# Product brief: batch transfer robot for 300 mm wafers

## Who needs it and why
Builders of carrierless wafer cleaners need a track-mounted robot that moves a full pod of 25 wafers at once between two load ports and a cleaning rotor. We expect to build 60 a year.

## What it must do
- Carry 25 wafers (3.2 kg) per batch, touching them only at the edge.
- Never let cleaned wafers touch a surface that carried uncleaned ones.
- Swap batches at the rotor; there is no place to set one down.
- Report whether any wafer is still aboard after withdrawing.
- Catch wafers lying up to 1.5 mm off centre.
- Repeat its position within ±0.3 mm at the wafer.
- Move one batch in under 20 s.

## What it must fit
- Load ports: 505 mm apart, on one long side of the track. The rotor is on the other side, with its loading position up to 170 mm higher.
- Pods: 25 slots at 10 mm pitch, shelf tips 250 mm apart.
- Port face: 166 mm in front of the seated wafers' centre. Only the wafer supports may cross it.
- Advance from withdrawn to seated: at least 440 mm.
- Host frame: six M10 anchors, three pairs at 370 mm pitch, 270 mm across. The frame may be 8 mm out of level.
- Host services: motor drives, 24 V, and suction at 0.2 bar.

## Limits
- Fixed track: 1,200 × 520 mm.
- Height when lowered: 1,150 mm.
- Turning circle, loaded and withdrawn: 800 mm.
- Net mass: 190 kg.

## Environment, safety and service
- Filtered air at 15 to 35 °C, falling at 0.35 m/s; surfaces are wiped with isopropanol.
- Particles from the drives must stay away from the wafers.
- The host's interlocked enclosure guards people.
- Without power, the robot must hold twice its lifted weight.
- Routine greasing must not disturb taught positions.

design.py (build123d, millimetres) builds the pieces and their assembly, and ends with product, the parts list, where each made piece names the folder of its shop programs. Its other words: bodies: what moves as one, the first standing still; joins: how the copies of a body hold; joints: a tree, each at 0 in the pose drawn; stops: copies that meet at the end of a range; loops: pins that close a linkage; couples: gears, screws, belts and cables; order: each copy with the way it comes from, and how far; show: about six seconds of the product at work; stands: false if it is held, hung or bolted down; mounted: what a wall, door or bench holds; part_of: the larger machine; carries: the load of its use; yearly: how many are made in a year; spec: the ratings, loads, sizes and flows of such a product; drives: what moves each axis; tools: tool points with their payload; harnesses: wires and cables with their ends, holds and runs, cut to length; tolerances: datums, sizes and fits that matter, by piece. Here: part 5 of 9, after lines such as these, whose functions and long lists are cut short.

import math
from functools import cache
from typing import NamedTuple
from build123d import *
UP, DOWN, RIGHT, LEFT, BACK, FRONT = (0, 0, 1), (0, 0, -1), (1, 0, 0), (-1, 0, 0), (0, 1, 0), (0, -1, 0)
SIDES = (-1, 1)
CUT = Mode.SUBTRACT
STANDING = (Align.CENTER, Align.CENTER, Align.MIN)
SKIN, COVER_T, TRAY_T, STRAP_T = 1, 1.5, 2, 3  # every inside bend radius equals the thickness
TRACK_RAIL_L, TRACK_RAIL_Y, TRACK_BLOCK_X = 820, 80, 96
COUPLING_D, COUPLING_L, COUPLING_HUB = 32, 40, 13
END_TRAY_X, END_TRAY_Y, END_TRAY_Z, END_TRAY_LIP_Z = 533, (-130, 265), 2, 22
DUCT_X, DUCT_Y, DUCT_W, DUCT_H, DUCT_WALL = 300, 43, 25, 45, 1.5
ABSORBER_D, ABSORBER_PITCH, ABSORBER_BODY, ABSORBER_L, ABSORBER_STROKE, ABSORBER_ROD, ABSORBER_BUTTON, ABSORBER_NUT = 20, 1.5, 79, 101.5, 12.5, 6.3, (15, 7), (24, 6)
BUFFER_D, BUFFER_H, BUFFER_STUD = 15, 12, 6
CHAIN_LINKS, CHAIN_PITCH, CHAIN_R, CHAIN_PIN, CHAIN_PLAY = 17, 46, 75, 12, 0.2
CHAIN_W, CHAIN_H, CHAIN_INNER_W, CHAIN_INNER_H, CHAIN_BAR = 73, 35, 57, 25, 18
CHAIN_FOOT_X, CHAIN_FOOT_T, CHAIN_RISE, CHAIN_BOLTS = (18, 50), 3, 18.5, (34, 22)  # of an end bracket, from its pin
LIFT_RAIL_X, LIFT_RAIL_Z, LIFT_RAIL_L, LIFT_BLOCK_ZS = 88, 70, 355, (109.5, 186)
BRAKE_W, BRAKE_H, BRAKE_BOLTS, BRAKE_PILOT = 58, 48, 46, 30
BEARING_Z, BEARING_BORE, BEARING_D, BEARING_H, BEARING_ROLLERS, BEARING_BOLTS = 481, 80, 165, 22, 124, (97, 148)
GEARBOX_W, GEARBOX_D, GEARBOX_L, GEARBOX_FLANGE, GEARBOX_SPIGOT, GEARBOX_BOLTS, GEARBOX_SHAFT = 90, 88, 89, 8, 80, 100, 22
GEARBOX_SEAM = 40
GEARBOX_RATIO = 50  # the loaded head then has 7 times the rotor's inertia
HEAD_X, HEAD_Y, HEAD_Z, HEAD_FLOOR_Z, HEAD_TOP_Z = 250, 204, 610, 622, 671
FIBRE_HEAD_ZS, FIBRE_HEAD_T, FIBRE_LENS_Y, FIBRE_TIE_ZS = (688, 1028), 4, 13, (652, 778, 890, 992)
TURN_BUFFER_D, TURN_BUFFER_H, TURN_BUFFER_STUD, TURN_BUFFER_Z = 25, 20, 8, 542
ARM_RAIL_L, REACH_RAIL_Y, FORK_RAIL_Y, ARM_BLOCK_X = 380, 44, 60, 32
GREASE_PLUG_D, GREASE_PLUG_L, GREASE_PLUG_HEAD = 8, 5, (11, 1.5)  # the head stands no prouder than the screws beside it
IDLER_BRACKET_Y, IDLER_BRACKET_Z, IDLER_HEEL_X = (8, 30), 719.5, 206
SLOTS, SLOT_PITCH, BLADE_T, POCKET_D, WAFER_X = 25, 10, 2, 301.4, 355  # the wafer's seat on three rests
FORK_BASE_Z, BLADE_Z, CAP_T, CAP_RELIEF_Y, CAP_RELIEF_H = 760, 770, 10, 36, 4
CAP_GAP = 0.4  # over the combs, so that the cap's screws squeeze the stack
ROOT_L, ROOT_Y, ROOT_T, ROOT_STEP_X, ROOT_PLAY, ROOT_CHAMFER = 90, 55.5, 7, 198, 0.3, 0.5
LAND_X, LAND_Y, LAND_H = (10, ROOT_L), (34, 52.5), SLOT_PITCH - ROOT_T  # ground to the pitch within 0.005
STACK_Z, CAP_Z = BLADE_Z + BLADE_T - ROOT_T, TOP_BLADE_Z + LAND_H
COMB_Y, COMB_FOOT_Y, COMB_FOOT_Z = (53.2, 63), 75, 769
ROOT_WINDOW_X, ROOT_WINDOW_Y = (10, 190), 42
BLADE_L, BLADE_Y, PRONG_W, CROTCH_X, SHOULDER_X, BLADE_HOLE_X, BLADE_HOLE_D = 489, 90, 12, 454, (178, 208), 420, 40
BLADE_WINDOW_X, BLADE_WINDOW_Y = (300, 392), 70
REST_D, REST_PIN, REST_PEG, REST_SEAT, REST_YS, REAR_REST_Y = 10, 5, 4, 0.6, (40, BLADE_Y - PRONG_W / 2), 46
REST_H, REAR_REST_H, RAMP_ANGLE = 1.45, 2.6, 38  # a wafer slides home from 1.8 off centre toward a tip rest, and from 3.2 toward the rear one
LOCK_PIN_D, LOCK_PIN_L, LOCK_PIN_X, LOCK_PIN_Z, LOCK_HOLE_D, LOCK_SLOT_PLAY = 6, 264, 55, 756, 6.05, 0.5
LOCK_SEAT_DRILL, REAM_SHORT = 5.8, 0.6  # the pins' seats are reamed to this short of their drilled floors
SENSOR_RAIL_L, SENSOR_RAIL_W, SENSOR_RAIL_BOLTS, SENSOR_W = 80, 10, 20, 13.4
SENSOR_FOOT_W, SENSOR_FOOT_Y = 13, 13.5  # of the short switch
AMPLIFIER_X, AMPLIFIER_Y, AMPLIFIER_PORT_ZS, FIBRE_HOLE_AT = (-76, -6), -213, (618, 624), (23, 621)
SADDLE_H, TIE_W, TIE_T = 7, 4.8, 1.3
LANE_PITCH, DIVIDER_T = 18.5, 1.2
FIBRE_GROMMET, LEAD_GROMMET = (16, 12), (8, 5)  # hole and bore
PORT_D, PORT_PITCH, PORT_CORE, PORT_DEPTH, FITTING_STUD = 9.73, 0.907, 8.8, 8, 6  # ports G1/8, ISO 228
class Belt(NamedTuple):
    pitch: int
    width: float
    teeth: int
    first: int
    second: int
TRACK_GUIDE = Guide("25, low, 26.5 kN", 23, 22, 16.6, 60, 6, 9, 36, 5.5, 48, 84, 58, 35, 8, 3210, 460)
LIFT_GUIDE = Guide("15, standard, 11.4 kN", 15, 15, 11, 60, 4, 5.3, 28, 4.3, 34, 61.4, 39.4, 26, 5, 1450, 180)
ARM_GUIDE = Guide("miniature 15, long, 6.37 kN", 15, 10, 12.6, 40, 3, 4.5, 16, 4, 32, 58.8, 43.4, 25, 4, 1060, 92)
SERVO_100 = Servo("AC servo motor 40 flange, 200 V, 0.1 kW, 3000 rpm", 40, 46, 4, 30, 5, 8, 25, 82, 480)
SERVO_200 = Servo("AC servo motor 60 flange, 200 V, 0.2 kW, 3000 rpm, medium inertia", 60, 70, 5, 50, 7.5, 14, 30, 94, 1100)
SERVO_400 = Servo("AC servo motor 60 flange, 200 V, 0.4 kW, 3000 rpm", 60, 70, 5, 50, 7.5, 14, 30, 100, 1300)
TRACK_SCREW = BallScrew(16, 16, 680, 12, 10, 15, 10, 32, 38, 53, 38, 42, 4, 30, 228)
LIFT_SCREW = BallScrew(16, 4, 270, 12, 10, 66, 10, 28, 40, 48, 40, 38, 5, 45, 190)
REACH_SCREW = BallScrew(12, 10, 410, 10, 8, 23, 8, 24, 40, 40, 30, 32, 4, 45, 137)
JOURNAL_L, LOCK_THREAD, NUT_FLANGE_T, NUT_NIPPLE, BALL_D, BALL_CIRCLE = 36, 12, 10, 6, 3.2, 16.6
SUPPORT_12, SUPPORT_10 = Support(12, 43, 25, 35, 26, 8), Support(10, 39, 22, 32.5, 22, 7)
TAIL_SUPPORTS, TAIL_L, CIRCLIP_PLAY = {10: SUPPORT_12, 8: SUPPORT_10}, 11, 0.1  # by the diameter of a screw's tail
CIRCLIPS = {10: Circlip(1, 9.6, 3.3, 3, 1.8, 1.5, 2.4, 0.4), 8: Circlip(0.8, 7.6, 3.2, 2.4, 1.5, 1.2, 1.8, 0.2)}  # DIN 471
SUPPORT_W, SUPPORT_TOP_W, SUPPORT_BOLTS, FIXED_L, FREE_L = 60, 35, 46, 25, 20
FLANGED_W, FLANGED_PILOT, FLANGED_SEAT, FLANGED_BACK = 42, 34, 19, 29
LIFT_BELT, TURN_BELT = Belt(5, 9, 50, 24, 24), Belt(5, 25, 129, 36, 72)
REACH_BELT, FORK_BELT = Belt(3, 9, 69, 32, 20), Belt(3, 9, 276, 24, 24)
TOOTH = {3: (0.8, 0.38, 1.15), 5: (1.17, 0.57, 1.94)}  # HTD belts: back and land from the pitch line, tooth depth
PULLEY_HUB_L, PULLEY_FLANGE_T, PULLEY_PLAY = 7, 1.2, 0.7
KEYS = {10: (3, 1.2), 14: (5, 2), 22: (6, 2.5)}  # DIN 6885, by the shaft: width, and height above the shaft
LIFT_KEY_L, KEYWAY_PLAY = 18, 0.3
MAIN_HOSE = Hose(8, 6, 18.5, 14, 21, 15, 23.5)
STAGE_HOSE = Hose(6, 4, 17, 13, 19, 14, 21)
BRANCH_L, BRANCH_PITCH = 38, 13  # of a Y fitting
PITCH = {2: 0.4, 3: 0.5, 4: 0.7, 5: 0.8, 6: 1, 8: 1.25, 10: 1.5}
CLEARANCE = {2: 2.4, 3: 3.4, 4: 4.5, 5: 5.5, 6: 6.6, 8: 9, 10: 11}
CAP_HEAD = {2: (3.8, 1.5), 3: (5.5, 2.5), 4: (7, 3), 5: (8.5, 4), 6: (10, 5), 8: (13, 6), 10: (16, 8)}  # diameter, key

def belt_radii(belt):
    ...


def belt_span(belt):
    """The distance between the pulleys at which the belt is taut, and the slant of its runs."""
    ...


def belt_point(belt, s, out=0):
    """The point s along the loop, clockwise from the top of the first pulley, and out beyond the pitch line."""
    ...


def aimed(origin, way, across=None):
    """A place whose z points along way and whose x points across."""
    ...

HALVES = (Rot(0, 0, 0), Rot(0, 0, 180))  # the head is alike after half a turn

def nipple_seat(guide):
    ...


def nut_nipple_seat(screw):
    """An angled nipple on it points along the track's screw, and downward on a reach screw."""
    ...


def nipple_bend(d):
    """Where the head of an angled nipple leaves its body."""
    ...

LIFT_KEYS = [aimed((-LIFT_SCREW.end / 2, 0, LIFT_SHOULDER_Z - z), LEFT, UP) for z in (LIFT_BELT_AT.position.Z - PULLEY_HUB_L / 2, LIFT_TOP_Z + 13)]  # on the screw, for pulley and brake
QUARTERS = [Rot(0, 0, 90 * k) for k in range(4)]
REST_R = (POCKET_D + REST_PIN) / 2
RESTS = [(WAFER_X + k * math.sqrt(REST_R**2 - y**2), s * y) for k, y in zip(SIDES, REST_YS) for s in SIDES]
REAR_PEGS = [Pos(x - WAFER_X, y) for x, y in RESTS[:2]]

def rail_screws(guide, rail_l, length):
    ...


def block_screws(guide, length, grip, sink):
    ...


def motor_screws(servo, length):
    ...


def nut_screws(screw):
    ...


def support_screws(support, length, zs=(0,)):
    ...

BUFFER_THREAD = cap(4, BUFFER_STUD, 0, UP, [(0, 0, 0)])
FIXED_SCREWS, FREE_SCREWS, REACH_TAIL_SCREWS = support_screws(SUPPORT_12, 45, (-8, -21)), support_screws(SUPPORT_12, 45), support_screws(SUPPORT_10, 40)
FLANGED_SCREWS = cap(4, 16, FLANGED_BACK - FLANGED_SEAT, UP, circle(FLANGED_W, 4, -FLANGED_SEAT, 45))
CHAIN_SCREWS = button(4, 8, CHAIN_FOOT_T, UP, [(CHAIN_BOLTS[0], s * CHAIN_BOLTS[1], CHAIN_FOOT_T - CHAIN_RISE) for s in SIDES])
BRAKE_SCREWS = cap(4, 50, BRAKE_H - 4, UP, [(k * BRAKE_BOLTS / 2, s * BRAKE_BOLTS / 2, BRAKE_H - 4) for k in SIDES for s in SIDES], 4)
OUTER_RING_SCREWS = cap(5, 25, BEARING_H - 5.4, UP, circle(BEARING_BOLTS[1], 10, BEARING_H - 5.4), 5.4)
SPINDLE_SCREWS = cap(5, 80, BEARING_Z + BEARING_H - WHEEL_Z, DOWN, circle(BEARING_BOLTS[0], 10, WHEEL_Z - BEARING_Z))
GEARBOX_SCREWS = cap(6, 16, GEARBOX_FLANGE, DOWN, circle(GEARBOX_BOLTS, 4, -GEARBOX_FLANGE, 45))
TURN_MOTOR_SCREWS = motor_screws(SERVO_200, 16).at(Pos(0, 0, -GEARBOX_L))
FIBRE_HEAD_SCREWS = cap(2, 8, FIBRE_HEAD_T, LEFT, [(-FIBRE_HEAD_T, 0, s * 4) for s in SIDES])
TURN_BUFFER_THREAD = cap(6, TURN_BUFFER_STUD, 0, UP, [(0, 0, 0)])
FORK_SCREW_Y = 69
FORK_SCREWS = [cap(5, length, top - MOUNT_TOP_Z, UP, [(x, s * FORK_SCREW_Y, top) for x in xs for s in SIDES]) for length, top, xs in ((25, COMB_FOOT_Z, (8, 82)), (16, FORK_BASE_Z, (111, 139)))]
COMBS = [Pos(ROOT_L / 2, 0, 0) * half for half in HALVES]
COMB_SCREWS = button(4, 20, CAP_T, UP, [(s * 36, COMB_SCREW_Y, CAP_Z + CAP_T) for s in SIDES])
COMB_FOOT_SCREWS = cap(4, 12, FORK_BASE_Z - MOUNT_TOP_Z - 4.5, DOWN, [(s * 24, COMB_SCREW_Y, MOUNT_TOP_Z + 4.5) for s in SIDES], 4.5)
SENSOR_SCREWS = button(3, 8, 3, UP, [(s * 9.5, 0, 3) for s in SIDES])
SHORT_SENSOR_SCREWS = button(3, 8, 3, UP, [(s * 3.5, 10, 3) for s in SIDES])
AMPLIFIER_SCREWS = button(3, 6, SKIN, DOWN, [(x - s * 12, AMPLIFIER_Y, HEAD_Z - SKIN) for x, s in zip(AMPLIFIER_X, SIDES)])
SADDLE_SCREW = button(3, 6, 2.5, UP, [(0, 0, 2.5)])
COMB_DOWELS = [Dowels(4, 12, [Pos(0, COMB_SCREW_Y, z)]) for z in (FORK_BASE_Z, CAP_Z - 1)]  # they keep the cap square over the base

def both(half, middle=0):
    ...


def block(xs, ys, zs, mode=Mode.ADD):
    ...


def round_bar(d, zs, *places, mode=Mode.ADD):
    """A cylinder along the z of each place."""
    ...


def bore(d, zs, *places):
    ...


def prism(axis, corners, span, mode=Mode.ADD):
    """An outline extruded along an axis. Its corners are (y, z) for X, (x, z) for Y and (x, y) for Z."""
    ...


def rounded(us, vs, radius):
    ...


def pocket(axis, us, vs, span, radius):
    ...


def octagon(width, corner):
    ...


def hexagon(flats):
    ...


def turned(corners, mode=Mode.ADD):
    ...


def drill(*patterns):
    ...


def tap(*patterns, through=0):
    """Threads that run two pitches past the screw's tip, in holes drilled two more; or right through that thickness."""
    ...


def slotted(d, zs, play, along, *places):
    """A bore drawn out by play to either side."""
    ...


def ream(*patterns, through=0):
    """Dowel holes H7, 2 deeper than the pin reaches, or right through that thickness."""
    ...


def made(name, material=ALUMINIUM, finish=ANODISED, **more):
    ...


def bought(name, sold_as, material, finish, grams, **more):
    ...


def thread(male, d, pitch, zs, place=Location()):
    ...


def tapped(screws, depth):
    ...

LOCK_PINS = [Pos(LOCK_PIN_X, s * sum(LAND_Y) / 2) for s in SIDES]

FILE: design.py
def fired_blade(allowance):
    """The root is thick as far as the wafer below leaves room."""
    prong, root, top, land = BLADE_Y - PRONG_W, BLADE_T - ROOT_T - allowance, BLADE_T + allowance, BLADE_T + LAND_H + allowance
    half = [(0, ROOT_Y, 1), (SHOULDER_X[0], ROOT_Y, 16), (SHOULDER_X[1], BLADE_Y, 6), (BLADE_L, BLADE_Y, 3), (BLADE_L, prong, 3), (CROTCH_X, prong, 30)]
    window = [(ROOT_WINDOW_X[0], LAND_Y[0] - 1, 12), (ROOT_L + 2, LAND_Y[0] - 1, 12), (ROOT_L + 22, ROOT_WINDOW_Y, 12), (ROOT_WINDOW_X[1], ROOT_WINDOW_Y, 12)]
    with BuildPart() as part:
        prism("Z", half + [(x, -y, r) for x, y, r in half[::-1]], (root, top))
        block((ROOT_STEP_X, BLADE_L), both(BLADE_Y), (root, -allowance), CUT)
        block((0, ROOT_L), both(BLADE_Y), (BLADE_T, land), CUT)
        for z, s, size in ((root, 1, ROOT_CHAMFER + allowance), (BLADE_T, -1, ROOT_CHAMFER)):  # lead it into the combs
            prism("Y", [(0, z), (size, z), (0, z + s * size)], both(BLADE_Y), CUT)
        for s in SIDES:
            block(LAND_X, [s * y for y in LAND_Y], (BLADE_T, land))
        bore(BLADE_HOLE_D, (root, top), Pos(BLADE_HOLE_X, 0))
        pocket("Z", BLADE_WINDOW_X, both(BLADE_WINDOW_Y), (root, top), 30)  # these lighten it
        prism("Z", window + [(x, -y, r) for x, y, r in window[::-1]], (root, top), CUT)
        bore(LOCK_HOLE_D - 2 * allowance, (root, land), LOCK_PINS[0])
        slotted(LOCK_HOLE_D, (root, land), LOCK_SLOT_PLAY, BACK, LOCK_PINS[1])
    return part.part


@made("Blade", "ceramic Al2O3", "#e2d8c3 ceramic")
def make_blade():
    with BuildPart() as part:
        add(fired_blade(0))
        bore(REST_PEG, (0, BLADE_T), *[Pos(x, y) for x, y in RESTS])
    return part.part


PEG_R, REST_CORE_Z = REST_PEG / 2 - 0.05, 0.3
REST_FOOT = [(PEG_R - 0.3, 0.2 - BLADE_T), (PEG_R, 0.5 - BLADE_T), (PEG_R, 0)]
REST_CORE = [(0, REST_CORE_Z), (0.95, REST_CORE_Z, 0.4), (1.05, REST_FOOT[0][1])]
PEEK = "PEEK", "#c9b99b plastic"


def rest_face(height):
    """From the top of a rest's ramp down to the edge of its seat."""
    run = (height - REST_SEAT) / math.tan(math.radians(RAMP_ANGLE))
    return [(REST_PIN / 2 - run, height), (REST_PIN / 2, REST_SEAT, 0.4), (REST_D / 2, REST_SEAT - 0.05), (REST_D / 2, 0)]


@made("Edge rest", *PEEK)
def make_edge_rest():
    """Its cone leads the wafer onto a sloping seat that touches only the edge; two of these and the rear rest make the pocket for a 300 mm wafer."""
    with BuildPart() as part:
        turned([*REST_CORE, *REST_FOOT, *rest_face(REST_H)[::-1], (0, REST_H)])
    return part.part


@made("Rear rest", *PEEK)
def make_rear_rest():  # drawn about the wafer's centre
    back, draft, web = REST_R + REST_PIN / 2, 0.1, REST_CORE_Z + 0.2
    with BuildPart() as peg:
        turned([*REST_CORE, *REST_FOOT, (PEG_R, web), (0, web)])
    with BuildPart() as part:
        turned([(REST_R - r, *rest) for r, *rest in rest_face(REAR_REST_H)] + [(back, 0), (back - draft, REAR_REST_H)])
        prism("X", [(-REAR_REST_Y, 0), (REAR_REST_Y, 0), (REAR_REST_Y - draft, REAR_REST_H), (draft - REAR_REST_Y, REAR_REST_H)], (-back - 1, 0), Mode.INTERSECT)
        bore(REST_PEG - 1, (0, web), *REAR_PEGS)
        with Locations(*REAR_PEGS):
            add(peg.part)
    return part.part


@made("Fork cap")
def make_fork_cap():
    floor = LOCK_PIN_Z + LOCK_PIN_L + 0.3
    with BuildPart() as part:
        block((0, ROOT_L), both(COMB_Y[1]), (CAP_Z, CAP_Z + CAP_T))
        block((0, ROOT_L), both(CAP_RELIEF_Y), (CAP_Z, CAP_Z + CAP_RELIEF_H), CUT)
        bore(LOCK_SEAT_DRILL, (CAP_Z, floor), *LOCK_PINS)
        bore(LOCK_PIN_D, (CAP_Z, floor - REAM_SHORT), *LOCK_PINS)
        drill(COMB_SCREWS.at(*COMBS))
        ream(COMB_DOWELS[1].at(*COMBS))
    return part.part


@made("Fork comb")
def make_fork_comb():
    with BuildPart() as part:
        block(both(ROOT_L / 2), COMB_Y, (FORK_BASE_Z, CAP_Z - CAP_GAP))
        block(both(ROOT_L / 2), (COMB_Y[1], COMB_FOOT_Y), (FORK_BASE_Z, COMB_FOOT_Z))
        with Locations(*[(0, COMB_Y[0], STACK_Z + ROOT_T / 2 + k * SLOT_PITCH) for k in range(SLOTS)]):  # a groove for each blade's root, with play all round
            Box(ROOT_L, 2 * (ROOT_Y - COMB_Y[0] + ROOT_PLAY), ROOT_T + 2 * ROOT_PLAY, mode=CUT)
        drill(FORK_SCREWS[0].at(COMBS[0].inverse()))
        bore(CLEARANCE[5], (FORK_BASE_Z, COMB_FOOT_Z), Pos(0, FORK_SCREW_Y))  # a key's way to the levelling screw
        tap(COMB_SCREWS, COMB_FOOT_SCREWS)
        ream(*COMB_DOWELS)
    return part.part


# ================================================================ bought units
def rail_section(guide, play=0):
    w, n, h = guide.width / 2 + play, guide.waist / 2 + play, guide.height
    half = [(w, -play), (w, 0.45 * h), (n, 0.58 * h), (n, 0.68 * h), (w, 0.8 * h), (w, 0.95 * h + play), (w - 0.05 * h, h + play)]
    return half + [(-y, z) for y, z in half[::-1]]


@cache
def make_rail(guide, length):
    with BuildPart() as part:
        prism("X", rail_section(guide), both(length / 2))
        drill(rail_screws(guide, length, 0))
    return part.part


@cache
def grease_nipple(d):
    """As fitted to blocks and nuts by their maker; M6 is DIN 71412 A."""
    with BuildPart() as part:
        prism("Z", hexagon(d + 1), (0, d / 2))
        turned([(u * d, v * d) for u, v in ((0, 0.5), (0.5, 0.5), (0.4, 0.75), (0.4, 1), (0.54, 1.15), (0.54, 1.3), (0.27, 1.75), (0, 1.75))])
    return part.part


@cache
def angled_nipple(d):
    """M6 is DIN 71412 C."""
    head = nipple_bend(d) * grease_nipple(d)
    with BuildPart() as part:
        Box(1.5 * d, 1.5 * d, 2.2 * d, align=STANDING)
        add(head)
    return part.part


@cache
def make_ball_block(guide):
    nipple = nipple_seat(guide) * grease_nipple(guide.bolt)
    with BuildPart() as part:
        block(both(guide.steel_l / 2), both(guide.block_w / 2), (guide.gap, guide.top))
        block(both(guide.block_l / 2), both(guide.block_w / 2 - 0.6), (guide.gap, guide.top - 1))  # end caps and wipers
        prism("X", rail_section(guide, 0.15), both(guide.block_l / 2), CUT)
        if guide is ARM_GUIDE:  # miniature blocks take their grease through a hole in either end
            bore(1.5, (-3, 0), *[half * nipple_seat(guide) for half in HALVES])
        else:
            add(nipple)
        bore(guide.bolt, (-guide.deep, 0), *block_screws(guide, 0, 0, 0).places)
    return part.part


for axis_name, guide, length, finish in (("Track", TRACK_GUIDE, TRACK_RAIL_L, "blackened steel"), ("Lift", LIFT_GUIDE, LIFT_RAIL_L, "blackened steel"), ("Arm", ARM_GUIDE, ARM_RAIL_L, "ground steel")):
    sold_as = f"profile rail and carriage {guide.name}, {length} long"
    bought(f"{axis_name} rail", sold_as, "bearing steel", finish, guide.grams_m * length / 1000)
    bought(f"{axis_name} ball block", sold_as, "bearing steel", finish, guide.grams, threads=tapped(block_screws(guide, 0, 0, 0), guide.deep))


def lead_outlets(servo):
    """Where the power and the encoder lead leave a motor's +y side."""
    return [(0, servo.square / 2 + 4, z) for z in (-0.55 * servo.length, 12 - servo.length)]


@cache
def make_servo_case(servo):
    stator = servo.length - 24
    with BuildPart() as part:
        prism("Z", octagon(servo.square, 0.04 * servo.square), (-stator, 0))
        prism("Z", octagon(servo.square - 3, 3), (-stator - 1, -stator))
        prism("Z", octagon(servo.square - 1, 3), (-servo.length, -stator - 1))  # encoder cover
        chamfer(part.edges().group_by(Axis.Z)[0], 1.5)
        reach = servo.bolts / math.sqrt(8) - CAP_HEAD[servo.bolt][0] / 2 - 0.7
        for k in SIDES:
            for s in SIDES:  # room for the flange's screws
                pocket("Z", (k * reach, k * servo.square), (s * reach, s * servo.square), (-servo.length, -servo.flange), 4)
        cover_screws = [Pos(k * 0.38 * servo.square, s * 0.23 * servo.square, -servo.length) for k in SIDES for s in SIDES]
        bore(0.11 * servo.square, (0, 2.5), *cover_screws)
        round_bar(0.09 * servo.square, (0.2, 2.5), *cover_screws)
        with BuildSketch(*map(Plane, cover_screws)):
            RegularPolygon(0.025 * servo.square, 6)
        extrude(amount=1.5, mode=CUT)
        for _, y, z in lead_outlets(servo):
            block(both(8), (0, y), both(7, z))
        round_bar(servo.spigot - 0.02, (0, 2.5))
        bore(servo.shaft + 0.2, (-stator + 4, 2.5))
        bore(0.55 * servo.square + 0.6, (-stator + 9.8, -11.8))
        drill(motor_screws(servo, 0))
    return part.part


def shaft_key(d, zs, mode=Mode.ADD):
    """The key that a shaft comes with, on its -x side; cut, a hub's keyway."""
    width, proud = KEYS[d]
    block((-d / 2 - proud - KEYWAY_PLAY * (mode == CUT), 0), both(width / 2), zs, mode)


@cache
def make_servo_shaft(servo):
    with BuildPart() as part:
        round_bar(servo.shaft, (29 - servo.length, servo.shaft_l))
        chamfer(part.edges().group_by(Axis.Z)[-1], 0.5)
        round_bar(0.55 * servo.square, (34 - servo.length, -12))  # rotor
        if servo is SERVO_400:
            shaft_key(servo.shaft, (8, servo.shaft_l - 2))
    return part.part


for axis_name, servo in (("Track", SERVO_200), ("Lift", SERVO_400), ("Turn", SERVO_200), ("Reach", SERVO_100)):
    bought(f"{axis_name} motor case", servo.name, "aluminium and steel", "black paint", 0.8 * servo.grams)
    bought(f"{axis_name} motor shaft", servo.name, "steel C45", "steel", 0.2 * servo.grams)


def ball_tracks(screw):
    """Two right-handed starts."""
    with BuildLine() as turn:
        Helix(screw.lead, screw.lead, BALL_CIRCLE / 2)
    with BuildSketch(Plane.XZ) as ball:
        with Locations((BALL_CIRCLE / 2, 0)):
            Circle(BALL_D / 2)
    groove = sweep(ball.sketch, turn.line, is_frenet=True, mode=Mode.PRIVATE)
    with Locations(*[Pos(0, 0, BALL_D + k * screw.lead) * start for k in range(screw.thread // screw.lead) for start in QUARTERS[1::2]]):
        add(groove, mode=CUT)


@bought("Lift key", f"parallel key DIN 6885 A 3 x 3 x {LIFT_KEY_L}", "steel C45", "steel", 1.2)
def make_lift_key():
    width, proud = KEYS[LIFT_SCREW.end]
    with BuildPart() as part:
        with BuildSketch(Plane.XY.offset(proud - width)):
            SlotOverall(LIFT_KEY_L, width)
        extrude(amount=width)
    return part.part


@cache
def make_ball_screw(screw):
    key = make_lift_key()
    clip, groove, tip = CIRCLIPS[screw.tail], screw.thread + TAIL_SUPPORTS[screw.tail].bearing_w, screw.thread + TAIL_L
    with BuildPart() as part:
        round_bar(screw.d, (0, screw.thread))
        if screw is TRACK_SCREW:
            ball_tracks(screw)
        round_bar(screw.journal, (-JOURNAL_L, 0))
        round_bar(screw.end, (-JOURNAL_L - screw.end_l, 0))
        round_bar(clip.groove, (screw.thread, tip))
        for zs in ((screw.thread, groove), (groove + clip.t + CIRCLIP_PLAY, tip)):
            round_bar(screw.tail, zs)
        chamfer(part.edges().group_by(Axis.Z)[0] + part.edges().group_by(Axis.Z)[-1], 0.5)
        if screw is LIFT_SCREW:
            with Locations(*LIFT_KEYS):
                add(key, mode=CUT)
    return part.part


@cache
def make_ball_nut(screw):
    nipple = nut_nipple_seat(screw) * (grease_nipple if screw is LIFT_SCREW else angled_nipple)(NUT_NIPPLE)
    with BuildPart() as part:
        round_bar(screw.flange, (-NUT_FLANGE_T, 0))
        block(both(screw.flange), both(screw.flats / 2), (-NUT_FLANGE_T, 0), Mode.INTERSECT)
        round_bar(screw.nut_d - 0.04, (0, screw.nut_l - NUT_FLANGE_T))
        chamfer(part.edges().group_by(Axis.Z)[-1], 0.8)
        bore(screw.d, (-NUT_FLANGE_T, screw.nut_l))
        drill(nut_screws(screw))
        add(nipple)
    return part.part


for axis_name, screw in (("Track", TRACK_SCREW), ("Lift", LIFT_SCREW), ("Reach", REACH_SCREW)):
    sold_as = f"ball screw and nut {screw.d} x {screw.lead}, grade C5, thread {screw.thread} long"
    bought(f"{axis_name} ball screw", sold_as, "bearing steel", "blackened steel", 0.006 * screw.d**2 * screw.thread,
           threads=[thread(True, screw.d, screw.lead, (0, screw.thread)), thread(True, screw.journal, 1, (-JOURNAL_L, LOCK_THREAD - JOURNAL_L))])
    bought(f"{axis_name} ball nut", sold_as, "bearing steel", "grey steel", screw.grams, threads=[thread(False, screw.d, screw.lead, (-NUT_FLANGE_T, screw.nut_l - NUT_FLANGE_T))])


def support_block(support, zs):
    block(both(SUPPORT_W / 2), (-support.axis, support.ears - support.axis), zs)
    block(both(SUPPORT_TOP_W / 2), (-support.axis, support.height - support.axis), zs)


PAIR_ZS, RING_W, RING_H, RING_BALL_D, RING_BALLS = (-18, -10), 8, 8, 4.76, 10  # two angular contact bearings 7000 or 7001, face to face
PAIR_SPAN = (PAIR_ZS[0] - RING_W / 2, PAIR_ZS[1] + RING_W / 2)
FIXED_NAME, FLANGED_NAME = "fixed screw support with lock nut, journal 12, block 60 x 43", "fixed screw support with lock nut, journal 10, flange 42 square"
FIXED_INNER_L, FLANGED_INNER_L, SUPPORT_NUT_L = 34, 31, 7
for piece_name, sold_as, journal, length, grams in (("Fixed support", FIXED_NAME, TRACK_SCREW.journal, FIXED_INNER_L, 39), ("Flanged support", FLANGED_NAME, REACH_SCREW.journal, FLANGED_INNER_L, 23)):
    bought(f"{piece_name} bearing rings", sold_as, "bearing steel", "ground steel", 1.8 * journal)
    bought(f"{piece_name} inner", sold_as, "bearing steel", "ground steel", grams, threads=[thread(False, journal, 1, (-length, SUPPORT_NUT_L - length))])


def collar_d(journal):
    return 1.4 * journal + 3


def bearing_seat(journal, length):
    bore(collar_d(journal) + 1.2, (-length, 0))
    bore(journal + 2 * RING_H, PAIR_SPAN)


@cache
def make_support_rings(journal):
    """The outer rings of a fixed support's two bearings."""
    with BuildPart() as part:
        round_bar(journal + 2 * RING_H, PAIR_SPAN)
        bore(journal + RING_H + 0.6 * RING_BALL_D, PAIR_SPAN)
        with Locations(*[(0, 0, z) for z in PAIR_ZS]):
            Torus((journal + RING_H) / 2, RING_BALL_D / 2 + 0.05, mode=CUT)
    return part.part


@cache
def make_support_inner(journal, length):
    """What turns with the screw: a collar, the inner rings with their balls, a second collar and the lock nut."""
    with BuildPart() as part:
        round_bar(journal + RING_H - 0.6 * RING_BALL_D, PAIR_SPAN)
        with Locations(*[(0, 0, z) for z in PAIR_ZS]), PolarLocations((journal + RING_H) / 2, RING_BALLS, 180 / RING_BALLS):
            Sphere(RING_BALL_D / 2)
        for zs in ((-length, PAIR_SPAN[0]), (PAIR_SPAN[1], 0)):
            round_bar(collar_d(journal), zs)
        bore(journal, (-length, 0))
    return part.part


@bought("Fixed support housing", FIXED_NAME, "steel C45", "blackened steel", 340)
def make_fixed_support_housing():
    with BuildPart() as part:
        support_block(SUPPORT_12, (-2 - FIXED_L, -2))
        block(both(SUPPORT_TOP_W / 2 - 1), both(SUPPORT_TOP_W / 2 - 1), (-7 - FIXED_L, -2))
        bearing_seat(TRACK_SCREW.journal, FIXED_INNER_L)
        drill(FIXED_SCREWS)
    return part.part


@bought("Flanged support housing", FLANGED_NAME, "steel C45", "blackened steel", 172)
def make_flanged_support_housing():
    with BuildPart() as part:
        round_bar(52, (-FLANGED_BACK, -FLANGED_SEAT))
        block(both(FLANGED_W / 2), both(FLANGED_W / 2), (-FLANGED_BACK, 0), Mode.INTERSECT)
        round_bar(FLANGED_PILOT, (-FLANGED_SEAT, -2))
        bearing_seat(REACH_SCREW.journal, FLANGED_INNER_L)
        drill(FLANGED_SCREWS)
    return part.part


@cache
def make_free_support_housing(support):
    with BuildPart() as part:
        support_block(support, both(FREE_L / 2))
        bore(support.bearing + 0.06, both(FREE_L / 2))
        drill(support_screws(support, 0))
    return part.part


@cache
def make_free_support_bearing(support):
    with BuildPart() as part:
        Cylinder(support.bearing / 2, support.bearing_w)
        chamfer(part.edges().filter_by(GeomType.CIRCLE), 0.4)
        bore(support.size - 2, both(support.bearing_w))
    return part.part


for piece_name, support in (("Free support", SUPPORT_12), ("Small free support", SUPPORT_10)):
    sold_as = f"free screw support BF{support.size}, block {SUPPORT_W} x {support.height}, axis {support.axis} high"
    bought(f"{piece_name} housing", sold_as, "steel C45", "blackened steel", 6 * support.height)
    bought(f"{piece_name} bearing", sold_as, "bearing steel", "ground steel", 0.7 * support.bearing)

for d, clip in CIRCLIPS.items():
    bought(f"Circlip {d}", f"shaft circlip DIN 471 {d} x {clip.t}, groove {clip.groove} x {clip.t + CIRCLIP_PLAY:.1f}", "spring steel", "blackened spring steel", clip.grams)


@cache
def make_circlip(clip):
    inner, across, hanging = clip.groove / 2, (clip.gap + clip.lug_w) / 2, (Align.CENTER, Align.MAX)
    with BuildPart() as part:
        with BuildSketch() as flat:
            with Locations((0, 0.2 * clip.back)):
                Circle(inner + 0.8 * clip.back)
            with Locations(*[(s * across, -0.6 * inner) for s in SIDES]):
                Rectangle(clip.lug_w, inner + clip.lug, align=hanging)
            Circle(inner + clip.lug, mode=Mode.INTERSECT)
            Circle(inner, mode=CUT)
            Rectangle(clip.gap, inner + 2 * clip.lug, align=hanging, mode=CUT)
            fillet(flat.vertices(), 0.15 * clip.back)
            with Locations(*[(s * across, -math.sqrt((inner + clip.lug - clip.hole) ** 2 - across**2)) for s in SIDES]):
                Circle(clip.hole / 2, mode=CUT)  # for the pliers
        extrude(amount=clip.t)
    return part.part


@bought("Coupling", "bellows coupling 4.5 N m, 32 x 40, clamp hubs, bores 14 and 10", "aluminium hubs, stainless steel bellows", "aluminium", 58)
def make_coupling():
    with BuildPart() as part:
        round_bar(COUPLING_D - 9, (0, COUPLING_L))
        for zs in [(0, COUPLING_HUB), (COUPLING_L - COUPLING_HUB, COUPLING_L)] + [both(1, COUPLING_HUB + 3.5 * k) for k in (1, 2, 3)]:
            round_bar(COUPLING_D, zs)
        bore(TRACK_SCREW.end, (0, COUPLING_L))
        bore(SERVO_200.shaft, (0, COUPLING_L - COUPLING_HUB))
        for z in (4.5, COUPLING_L - 4.5):  # each hub's slit and the seat of its clamp screw
            block(both(0.5), (0, COUPLING_D), both(4.5, z), CUT)
            bore(6, (6, COUPLING_D), aimed((0, 11, z), RIGHT))
    return part.part


def grooves(belt, teeth):
    """An HTD pulley's tip radius, and the width and depth of its grooves."""
    _, land, depth = TOOTH[belt.pitch]
    return teeth * belt.pitch / math.tau - land, 0.64 * belt.pitch, 1.1 * depth


def toothed(belt, teeth, zs, start=0):
    tip, groove, depth = grooves(belt, teeth)
    with BuildSketch(Plane.XY.offset(zs[0])) as rim:
        Circle(tip)
        with PolarLocations(tip, teeth, start):
            SlotOverall(2 * depth, groove, mode=CUT)
    extrude(rim.sketch, amount=zs[1] - zs[0])


def flanged_rim(belt, teeth):
    face = belt.width / 2 + PULLEY_PLAY
    toothed(belt, teeth, both(face))
    for s in SIDES:
        round_bar(teeth * belt.pitch / math.pi + 3, (s * face, s * (face + PULLEY_FLANGE_T)))


class Pulley(NamedTuple):
    belt: Belt
    teeth: int
    bore: float
    set_screw: int  # its length; the hub is as thick
    grams: float

    @property
    def hub_z(self):
        return -self.belt.width / 2 - PULLEY_PLAY - PULLEY_FLANGE_T - PULLEY_HUB_L / 2

    @property
    def set_screws(self):
        return [aimed((0, 0, self.hub_z), way) * Pos(0, 0, self.bore / 2 + self.set_screw) for way in (RIGHT, BACK)]


PULLEYS = {"Lift screw pulley": Pulley(LIFT_BELT, LIFT_BELT.first, LIFT_SCREW.end, 8, 45), "Lift motor pulley": Pulley(LIFT_BELT, LIFT_BELT.second, SERVO_400.shaft, 6, 40),
           "Turn pinion": Pulley(TURN_BELT, TURN_BELT.first, GEARBOX_SHAFT, 10, 170),
           "Reach pulley": Pulley(REACH_BELT, REACH_BELT.first, REACH_SCREW.end, 6, 26), "Reach motor pulley": Pulley(REACH_BELT, REACH_BELT.second, SERVO_100.shaft, 4, 10)}
for piece_name, pulley in PULLEYS.items():
    sold_as = f"timing pulley HTD {pulley.belt.pitch}M, {pulley.teeth} teeth, {pulley.belt.width} mm belt, short hub, bore {pulley.bore}" + " with keyway" * (pulley.bore in KEYS)
    bought(piece_name, sold_as, "aluminium 6061", "aluminium", pulley.grams,
           threads=[thread(False, 4, PITCH[4], (0, -pulley.set_screw), place) for place in pulley.set_screws])


@cache
def make_pulley(pulley):
    with BuildPart() as part:
        flanged_rim(pulley.belt, pulley.teeth)
        round_bar(pulley.bore + 2 * pulley.set_screw, both(PULLEY_HUB_L / 2, pulley.hub_z))
        bore(pulley.bore, both(2 * pulley.belt.width))
        bore(4, (-pulley.set_screw - 1, 1), *pulley.set_screws)
        if pulley.bore in KEYS:
            shaft_key(pulley.bore, both(2 * pulley.belt.width), CUT)
    return part.part


IDLER_NAME = "toothed idler pulley HTD 3M, 24 teeth, 9 mm belt, on two ball bearings, bore 5"


@bought("Idler wheel", IDLER_NAME, "aluminium 6061", "aluminium", 12)
def make_idler_wheel():
    with BuildPart() as part:
        flanged_rim(FORK_BELT, FORK_BELT.first)
        bore(9.1, both(IDLER_BRACKET_Y[0]))
        bore(13.1, both(4.05))
    return part.part


@bought("Idler sleeve", IDLER_NAME, "bearing steel", "ground steel", 8)
def make_idler_sleeve():
    with BuildPart() as part:
        round_bar(9, both(IDLER_BRACKET_Y[0]))
        round_bar(13, both(4))
        bore(5.2, both(IDLER_BRACKET_Y[0]))
    return part.part


@cache
def make_belt(belt):
    (back, land, depth), (span, slant) = TOOTH[belt.pitch], belt_span(belt)
    flank = [(-0.3, land), (-0.14, land + depth), (0.14, land + depth), (0.3, land)]  # straight flanks
    r1, r2 = (r + back for r in belt_radii(belt))
    (x1, y1), (x2, y2) = (r1 * math.sin(slant), r1 * math.cos(slant)), (span + r2 * math.sin(slant), r2 * math.cos(slant))
    teeth = Wire.make_polygon([belt_point(belt, (k + 0.5 + along) * belt.pitch, -inward) for k in range(belt.teeth) for along, inward in flank])
    with BuildPart() as part:
        with BuildLine() as smooth:
            Line((x1, y1), (x2, y2))
            ThreePointArc((x2, y2), (span + r2, 0), (x2, -y2))
            Line((x2, -y2), (x1, -y1))
            ThreePointArc((x1, -y1), (-r1, 0), (x1, y1))
        extrude(Pos(0, 0, -belt.width / 2) * Face(smooth.wire(), [teeth]), amount=belt.width, dir=UP)
    return part.part


for piece_name, belt in (("Lift belt", LIFT_BELT), ("Turn belt", TURN_BELT), ("Reach belt", REACH_BELT), ("Fork belt", FORK_BELT)):
    compound = "rubber PU" if belt is FORK_BELT else "rubber"  # the belt next under the wafers is of urethane, which sheds little
    bought(piece_name, f"timing belt round-tooth {belt.pitch} mm, {belt.width} wide, endless, {belt.teeth * belt.pitch} long, {belt.teeth} teeth", compound, "black rubber",
           0.0007 * belt.width * belt.teeth * belt.pitch**2, flexible=True)

BRAKE_NAME, GEARBOX_NAME = "spring-applied brake 2 N m, 24 V 8 W, enclosed, 58 square, pilot 30, hub bore 10 with keyway", f"planetary servo gearbox 90, short, ratio {GEARBOX_RATIO}, 50 N m, backlash under 3 arcmin, clamp hub bore 14"
BEARING_NAME = "bolted crossed roller bearing 80 x 165 x 22, static 50.9 kN"


@bought("Lift brake case", BRAKE_NAME, "aluminium and steel", "black paint", 520)
def make_lift_brake_case():
    with BuildPart() as part:
        prism("Z", octagon(BRAKE_W, 2), (0, BRAKE_H))
        chamfer(part.edges().group_by(Axis.Z)[-1], 1)
        round_bar(BRAKE_PILOT - 0.02, (-2.5, 0))
        bore(22, (-2.5, 28))
        bore(46, (7.9, 12.1))
        drill(BRAKE_SCREWS)
    return part.part


@bought("Lift brake hub", BRAKE_NAME, "steel C45", "steel", 70)
def make_lift_brake_hub():
    with BuildPart() as part:
        round_bar(20, (2, 24))
        round_bar(44, (8, 12))  # friction disc
        bore(LIFT_SCREW.end, (0, BRAKE_H))
        shaft_key(LIFT_SCREW.end, (0, BRAKE_H), CUT)
    return part.part


@bought("Gearbox case", GEARBOX_NAME, "steel and aluminium", "black paint", 2100, threads=tapped(TURN_MOTOR_SCREWS, 10))
def make_gearbox_case():
    with BuildPart() as part:
        prism("Z", octagon(GEARBOX_W, 4), (-GEARBOX_FLANGE, 0))
        turned([(0, 0), (GEARBOX_D / 2, 0), (GEARBOX_D / 2, -48), (GEARBOX_D / 2 - 3, -52), (0, -52)])
        turned([(GEARBOX_D / 2, 0.8 - GEARBOX_SEAM), (GEARBOX_D / 2 - 0.8, -GEARBOX_SEAM), (GEARBOX_D / 2, -0.8 - GEARBOX_SEAM)], CUT)  # between ring gear and adapter
        prism("Z", octagon(SERVO_200.square, 3), (-GEARBOX_L, -52))
        round_bar(GEARBOX_SPIGOT - 0.02, (0, 9))
        bore(SERVO_200.spigot, (-GEARBOX_L, 4 - GEARBOX_L))
        bore(GEARBOX_SHAFT + 0.2, (-GEARBOX_L, 9))
        bore(60.4, (-40.1, -9.9))
        bore(SERVO_200.bolt, (-SERVO_200.flange - 10, 0), *TURN_MOTOR_SCREWS.places)
        drill(GEARBOX_SCREWS)
    return part.part


@bought("Gearbox shaft", GEARBOX_NAME, "alloy steel 42CrMo4", "steel", 600)
def make_gearbox_shaft():
    with BuildPart() as part:
        round_bar(GEARBOX_SHAFT, (-54, 58))
        chamfer(part.edges().group_by(Axis.Z)[-1], 0.8)
        round_bar(60, (-40, -10))  # planet carrier
        shaft_key(GEARBOX_SHAFT, (26, 55))
    return part.part


@bought("Gearbox hub", GEARBOX_NAME, "steel", "steel", 52)
def make_gearbox_hub():
    with BuildPart() as part:
        round_bar(GEARBOX_SHAFT, (6 - GEARBOX_L, -54.5))
        bore(SERVO_200.shaft, (-GEARBOX_L, SERVO_200.shaft_l + 1 - GEARBOX_L))
        block(both(0.5), (0, GEARBOX_SHAFT), (-GEARBOX_L, 22 - GEARBOX_L), CUT)  # the clamp's slit
    return part.part


def roller_track(radius):
    return [(radius, 0), (radius, BEARING_H / 2 - 6), (radius + 6, BEARING_H / 2), (radius, BEARING_H / 2 + 6), (radius, BEARING_H)]


@bought("Turn bearing outer ring", BEARING_NAME, "bearing steel", "ground steel", 1479)
def make_turn_bearing_outer_ring():
    with BuildPart() as part:
        turned(roller_track(BEARING_ROLLERS / 2 + 0.1) + [(BEARING_D / 2, BEARING_H), (BEARING_D / 2, 1), (BEARING_D / 2 - 1, 0)])
        drill(OUTER_RING_SCREWS)
    return part.part


@bought("Turn bearing inner ring", BEARING_NAME, "bearing steel", "ground steel", 1121)
def make_turn_bearing_inner_ring():
    with BuildPart() as part:
        turned(roller_track(BEARING_ROLLERS / 2 - 0.1) + [(BEARING_BORE / 2, BEARING_H), (BEARING_BORE / 2, 0)])
        drill(SPINDLE_SCREWS)
    return part.part


def stud_buffer(d, height, stud):
    with BuildPart() as part:
        turned([(0, -stud.length), (stud.d / 2, -stud.length), (stud.d / 2, 0), (d / 2, 0), (d / 2, height, 1.5), (0, height)])
    return part.part


@bought("Buffer", "urethane buffer 15 x 12, stud M4", "rubber PU", "black rubber", 5, threads=[thread(True, 4, PITCH[4], (0, -BUFFER_STUD))])
def make_buffer():
    return stud_buffer(BUFFER_D, BUFFER_H, BUFFER_THREAD)


@bought("Turn buffer", "urethane buffer 25 x 20, 90 Shore A, stud M6", "rubber PU", "black rubber", 18, threads=[thread(True, 6, PITCH[6], (0, -TURN_BUFFER_STUD))])
def make_turn_buffer():  # stops the loaded head from full speed before the lever meets the end of the deck's slot
    return stud_buffer(TURN_BUFFER_D, TURN_BUFFER_H, TURN_BUFFER_THREAD)


ABSORBER_NAME = "industrial shock absorber M20 x 1.5, stroke 12.5, 41 N m a stroke, with button and lock nut"
ABSORBER_ZS = (-ABSORBER_L, ABSORBER_BODY - ABSORBER_L)


@bought("Shock absorber body", ABSORBER_NAME, "steel", "blackened steel", 123, threads=[thread(True, ABSORBER_D, ABSORBER_PITCH, ABSORBER_ZS)])
def make_shock_absorber_body():
    with BuildPart() as part:
        round_bar(ABSORBER_D, ABSORBER_ZS)
        chamfer(part.edges().filter_by(GeomType.CIRCLE), 1)
        bore(ABSORBER_ROD + 0.1, (ABSORBER_ZS[1] - 3 * ABSORBER_STROKE, 0))
    return part.part


@bought("Shock absorber rod", ABSORBER_NAME, "steel", "ground steel", 16.4)
def make_shock_absorber_rod():
    with BuildPart() as part:
        round_bar(ABSORBER_BUTTON[0], (-ABSORBER_BUTTON[1], 0))
        chamfer(part.edges().group_by(Axis.Z)[-1], 1)
        round_bar(ABSORBER_ROD, (ABSORBER_ZS[1] - 2 * ABSORBER_STROKE, 0))
    return part.part


bought("Shock absorber nut", ABSORBER_NAME, "steel", "blackened steel", 10, threads=[thread(False, ABSORBER_D, ABSORBER_PITCH, (0, ABSORBER_NUT[1]))])


def fitting_stud(flats):
    round_bar(PORT_D, (-FITTING_STUD, 0))
    prism("Z", hexagon(flats), (0, 5))


STUD_THREAD, COLLAR_H = [thread(True, PORT_D, PORT_PITCH, (0, -FITTING_STUD))], 2.5
bought("Hose fitting", f"push-in pneumatic fitting G1/8, {MAIN_HOSE.d} mm tube, straight, 10 bar", "brass", "nickel", 16.7, threads=STUD_THREAD)
for piece_name, hose, grams in (("Hose elbow", MAIN_HOSE, 14), ("Stage hose elbow", STAGE_HOSE, 13)):
    bought(piece_name, f"push-in elbow G1/8, {hose.d} mm tube, swivelling, 10 bar", "brass and pbt", "white plastic", grams, threads=STUD_THREAD)
BRANCHES = [Pos(s * BRANCH_PITCH / 2, 0, BRANCH_L - STAGE_HOSE.height) for s in SIDES]


@bought("Branch fitting", f"push-in Y fitting G1/8, two {STAGE_HOSE.d} mm tubes, swivelling, 10 bar", "brass and pbt", "white plastic", 18, threads=STUD_THREAD)
def make_branch_fitting():
    hose, crotch = STAGE_HOSE, BRANCH_L - STAGE_HOSE.height - 4
    with BuildPart() as part:
        fitting_stud(hose.flats)
        round_bar(hose.d + 5, (5, crotch))
        with BuildSketch(Plane.XY.offset(crotch - 2)):
            SlotCenterToCenter(BRANCH_PITCH, hose.d + 7)
        extrude(amount=BRANCH_L - COLLAR_H - crotch + 2)
        round_bar(hose.d + 4, (0, hose.height), *BRANCHES)  # release collars
        bore(hose.d + 0.2, (hose.height - hose.inserted, hose.height), *BRANCHES)
        bore(hose.bore, (0, hose.height), *BRANCHES)
        slotted(5.6, (crotch, crotch + 4.5), BRANCH_PITCH / 2, RIGHT, Location())
        bore(5.6, (-FITTING_STUD, crotch))
    return part.part


@cache
def make_hose_fitting(hose):
    with BuildPart() as part:
        fitting_stud(hose.flats)
        round_bar(hose.d + 5.8, (0, hose.height - COLLAR_H))
        round_bar(hose.d + 4, (0, hose.height))  # release collar
        bore(hose.d + 0.2, (hose.height - hose.inserted, hose.height))
        bore(hose.bore, (-FITTING_STUD, hose.height))
    return part.part


@cache
def make_hose_elbow(hose):
    outlet, body = aimed((0, 0, hose.axis), RIGHT), hose.d + 7
    with BuildPart() as part:
        fitting_stud(13)
        round_bar(body - 2, (5, hose.axis))
        round_bar(body, (-body / 2, hose.reach - COLLAR_H), outlet)
        fillet(part.edges().filter_by(GeomType.CIRCLE).sort_by(Axis.X)[0], 0.8)
        round_bar(hose.d + 4, (0, hose.reach), outlet)  # release collar
        bore(hose.d + 0.2, (hose.reach - hose.inserted, hose.reach), outlet)
        bore(hose.bore, (-3, hose.reach), outlet)
        bore(5.6, (-FITTING_STUD, hose.axis))
    return part.part


@cache
def make_grommet(hole, inside):
    neck, rim, lip = hole / 2, hole / 2 + 1, 2.5
    with BuildPart() as part:
        turned([(inside / 2, lip, 0.4), (rim, lip, 0.8), (rim, 0), (neck, 0), (neck, -SKIN), (rim, -SKIN), (rim, -SKIN - lip, 0.8), (inside / 2, -SKIN - lip, 0.4)])
    return part.part


for piece_name, (hole, inside) in (("Fibre grommet", FIBRE_GROMMET), ("Lead grommet", LEAD_GROMMET)):
    bought(piece_name, f"rubber grommet {hole} x {inside}, narrow, 1 mm panel", "rubber", "white rubber", 0.05 * hole, flexible=True)


HEX_M = 3  # both threads, major diameter
HEX_PITCH = 0.5  # thread pitch
HEX_L = 6  # length of the hexagon, the height that it gives
HEX_STUD = 6  # stud length
HEX_AF = 5.5  # width across flats
HEX_DEPTH = 4.5  # female thread depth


@bought("Board standoff", "male-female hexagon standoff M3 x 6 + 6, 5.5 across flats, brass", "brass", "brass", 1.41,
        threads=[thread(True, HEX_M, HEX_PITCH, (-1.5 * HEX_PITCH, -HEX_STUD)), thread(False, HEX_M, HEX_PITCH, (HEX_L, HEX_L - HEX_DEPTH))])
def make_hex_standoff():
    up, down = (Align.CENTER, Align.CENTER, Align.MIN), (Align.CENTER, Align.CENTER, Align.MAX)
    with BuildPart() as standoff:
        Cylinder(0.59 * HEX_AF, HEX_L, align=up)
        chamfer(standoff.edges().filter_by(GeomType.CIRCLE), 0.08 * HEX_AF)  # turned ends, which cut the hexagon's corners
        with BuildSketch():
            RegularPolygon(HEX_AF / 2, 6, major_radius=False, rotation=30)
        extrude(amount=HEX_L, mode=Mode.INTERSECT)
        with Locations((0, 0, HEX_L)):
            Cylinder(HEX_M / 2, HEX_DEPTH, align=down, mode=Mode.SUBTRACT)  # female thread, at its major diameter
        Cylinder(HEX_M / 2 - 0.65 * HEX_PITCH, 1.5 * HEX_PITCH, align=down)  # undercut
        with Locations((0, 0, -1.5 * HEX_PITCH)):
            Cylinder(HEX_M / 2, HEX_STUD - 1.5 * HEX_PITCH, align=down)  # stud
        chamfer(standoff.edges().group_by(Axis.Z)[0], 0.6 * HEX_PITCH)
    return standoff.part


CHAIN = f"drag chain {CHAIN_INNER_H} x {CHAIN_INNER_W} inside, R {CHAIN_R}, {CHAIN_LINKS} links, with end brackets", "pa6 glass filled", "black plastic"
CHAIN_SIDE_Y = (CHAIN_INNER_W / 2, CHAIN_W / 2)
CHAIN_CHEEK_T = (CHAIN_SIDE_Y[1] - CHAIN_SIDE_Y[0] - CHAIN_PLAY) / 2
CHAIN_SWING = (-28, 50)


def chain_knuckle(x, toward, outer):
    """The end of a side plate: an outer cheek with an eye, or an inner one with a pin. The next link lies toward that side."""
    (inside, outside), pin = CHAIN_SIDE_Y, aimed((x, 0, 0), BACK)
    cheek, room = ((outside - CHAIN_CHEEK_T, outside), (inside, outside - CHAIN_CHEEK_T)) if outer else ((inside, inside + CHAIN_CHEEK_T), (inside + CHAIN_CHEEK_T, outside))
    bore(CHAIN_H + 2 * CHAIN_PLAY, room, pin)
    with Locations(*[Pos(x, sum(room) / 2, 0) * Rot(0, toward * angle, 0) * Pos(toward * CHAIN_PITCH / 2, 0, 0) for angle in CHAIN_SWING]):
        Box(CHAIN_PITCH, room[1] - room[0], CHAIN_H + 2 * CHAIN_PLAY, mode=CUT)
    round_bar(CHAIN_H, cheek, pin)
    if outer:
        bore(CHAIN_PIN + CHAIN_PLAY, (inside, outside - 1), pin)
    else:
        round_bar(CHAIN_PIN, (inside, outside - 1 - CHAIN_PLAY), pin)


@bought("Chain link", *CHAIN, 44)
def make_chain_link():
    with BuildPart() as part:
        block((0, CHAIN_PITCH), CHAIN_SIDE_Y, both(CHAIN_H / 2))
        chain_knuckle(0, -1, outer=True)
        chain_knuckle(CHAIN_PITCH, 1, outer=False)
        mirror(about=Plane.XZ)
        for s in SIDES:
            block(both(CHAIN_BAR / 2, CHAIN_PITCH / 2), both(CHAIN_INNER_W / 2), (s * CHAIN_INNER_H / 2, s * CHAIN_H / 2))
    return part.part


@bought("Chain link with dividers", *CHAIN, 45)
def make_chain_link_with_dividers():  # they keep cables and hoses in their lanes
    with BuildPart() as part:
        add(make_chain_link())
        for s in SIDES:
            block(both(4, CHAIN_PITCH / 2), both(DIVIDER_T / 2, s * LANE_PITCH / 2), both(CHAIN_INNER_H / 2))
    return part.part


def chain_end(outer):
    with BuildPart() as part:
        prism("Y", [(0, -CHAIN_H / 2), (CHAIN_FOOT_X[1], -CHAIN_H / 2), (CHAIN_FOOT_X[1], -8), (CHAIN_PITCH / 2, CHAIN_H / 2), (0, CHAIN_H / 2)], CHAIN_SIDE_Y)
        chain_knuckle(0, -1, outer)
        mirror(about=Plane.XZ)
        block(CHAIN_FOOT_X, both(CHAIN_W / 2), (-CHAIN_RISE, CHAIN_FOOT_T - CHAIN_RISE))
        drill(CHAIN_SCREWS)
    return part.part


@bought("Chain fixed end", *CHAIN, 25)
def make_chain_fixed_end():
    return chain_end(outer=False)


@bought("Chain moving end", *CHAIN, 25)
def make_chain_moving_end():
    return chain_end(outer=True)


@bought("Duct plug", "tube plug 45 x 25, ribbed", "LDPE", "black plastic", 5)
def make_duct_plug():
    with BuildPart() as part:
        prism("X", rounded(both(DUCT_W / 2), both(DUCT_H / 2), 2 * DUCT_WALL), (0, 3))
        prism("X", rounded(both(DUCT_W / 2 - DUCT_WALL), both(DUCT_H / 2 - DUCT_WALL), DUCT_WALL), (-12, 0))
        pocket("X", both(DUCT_W / 2 - 2 * DUCT_WALL), both(DUCT_H / 2 - 2 * DUCT_WALL), (-12, 0), 1)
    return part.part


@bought("Grease plug", f"hole plug {GREASE_PLUG_D}, ribbed, flat head {GREASE_PLUG_HEAD[0]} x {GREASE_PLUG_HEAD[1]}", "LDPE", "white plastic", 0.4)
def make_grease_plug():
    head, height = GREASE_PLUG_HEAD
    with BuildPart() as part:
        turned([(0, -GREASE_PLUG_L), (GREASE_PLUG_D / 2, -GREASE_PLUG_L), (GREASE_PLUG_D / 2, 0), (head / 2, 0), (head / 2, height), (0, height)])
    return part.part


@bought("Fibre head", "side-view through-beam fibre sensor head 23 x 14 x 4", "stainless steel", "stainless steel", 6)
def make_fibre_head():
    with BuildPart() as part:
        prism("X", rounded(both(8), both(7), 1), (-FIBRE_HEAD_T, 0))
        block((-FIBRE_HEAD_T, 0), (0, FIBRE_LENS_Y + 2), both(2))
        bore(2.5, (1.5, 2), *[aimed((-FIBRE_HEAD_T / 2, FIBRE_LENS_Y, 0), way) for way in (UP, DOWN)])  # lens
        drill(FIBRE_HEAD_SCREWS)
    return part.part


@bought("Fibre amplifier", "fibre sensor amplifier 70 x 32 x 10, 24 V 1 W", "plastic PC", "black plastic", 25, threads=tapped(AMPLIFIER_SCREWS, 7))
def make_fibre_amplifier():
    with BuildPart() as part:
        prism("Y", rounded(AMPLIFIER_X, (HEAD_Z, HEAD_Z + 32), 2), both(5, AMPLIFIER_Y))
        bore(3, (-SKIN - 7, 0), *AMPLIFIER_SCREWS.places)
    return part.part


SENSOR_FEET = {"Slot sensor": (SENSOR_SCREWS, SENSOR_W / 2), "Short slot sensor": (SHORT_SENSOR_SCREWS, SENSOR_FOOT_Y)}  # screws, and where the lead leaves


def slot_sensor(foot, screws):
    with BuildPart() as part:
        prism("Z", foot, (0, screws.grip))
        block(both(4), both(SENSOR_W / 2), (0, 13))
        block(both(4), both(2.5), (5, 13), CUT)
        drill(screws)
    return part.part


@bought("Slot sensor", "slotted photo sensor, slot 5, 24 V 0.4 W, with lead", "plastic PBT", "black plastic", 3)
def make_slot_sensor():
    return slot_sensor(rounded(both(13), both(3.5), 3), SENSOR_SCREWS)


@bought("Short slot sensor", "slotted photo sensor, L-shaped, slot 5, 24 V 0.4 W, with lead", "plastic PBT", "black plastic", 3)
def make_short_slot_sensor():
    return slot_sensor(rounded(both(SENSOR_FOOT_W / 2), (3, SENSOR_FOOT_Y), 2), SHORT_SENSOR_SCREWS)


PLUG_L, PLUG_T = 42, 17
PLUG_Z = END_TRAY_Z + TRAY_T + PLUG_T / 2
HOST_PLUGS = {  # housing, width and the cable's entry; they lie in the end tray until the host takes them
    "Drive plug": ("Mini-Fit 2x12", 54, aimed((472, 4, PLUG_Z), FRONT, RIGHT)),
    "Encoder plug": ("D-sub 25", 54, aimed((472, 4, PLUG_Z + PLUG_T), FRONT, RIGHT)),
    "Signal plug": ("D-sub 44", 54, aimed((472, 4, PLUG_Z + 2 * PLUG_T), FRONT, RIGHT)),
    "Input plug": ("D-sub 9", 32, aimed((476, -109, PLUG_Z), LEFT, BACK)),
}
for piece_name, (housing, width, _) in HOST_PLUGS.items():
    bought(piece_name, f"cable plug {housing} with hood", "plastic ABS", "black plastic", 0.6 * width)


@cache
def make_host_plug(width):
    half = [(10, 0), (10, -5), (width / 2, -18, 3), (width / 2, -PLUG_L)]
    with BuildPart() as part:
        prism("Y", half + [(-x, *rest) for x, *rest in half[::-1]], both(PLUG_T / 2))
        prism("Z", rounded(both(width / 2 - 4), both(5), 2), (-PLUG_L - 6, -PLUG_L))
        pocket("Z", both(width / 2 - 5), both(4), (-PLUG_L - 6, -PLUG_L), 1)
    return part.part


@bought("Tie mount", "cable tie saddle 13 x 11, for screw M3", "pa66", "white plastic", 0.8)
def make_tie_mount():
    with BuildPart() as part:
        prism("Z", rounded(both(5.5), both(6.5), 2), (0, SADDLE_H))
        bore(6.4, (SADDLE_SCREW.grip, SADDLE_H))
        block(both(2.5), both(6.5), (4.2, 5.8), CUT)  # the tie's way
        drill(SADDLE_SCREW)
    return part.part


@bought("Motor tie", "cable tie 4.8 wide, 280 long, nylon", "pa66", "white plastic", 1.8)
def make_motor_tie():
    square, corner = SERVO_200.square, 0.04 * SERVO_200.square
    with BuildPart() as part:
        prism("Z", octagon(square + 2 * TIE_T, corner + 0.6 * TIE_T), both(TIE_W / 2))
        block((-square / 2 - 6, -square / 2), (corner - square / 2, 10 - square / 2), both(4))  # its head
        prism("Z", octagon(square, corner), both(TIE_W), CUT)
    return part.part
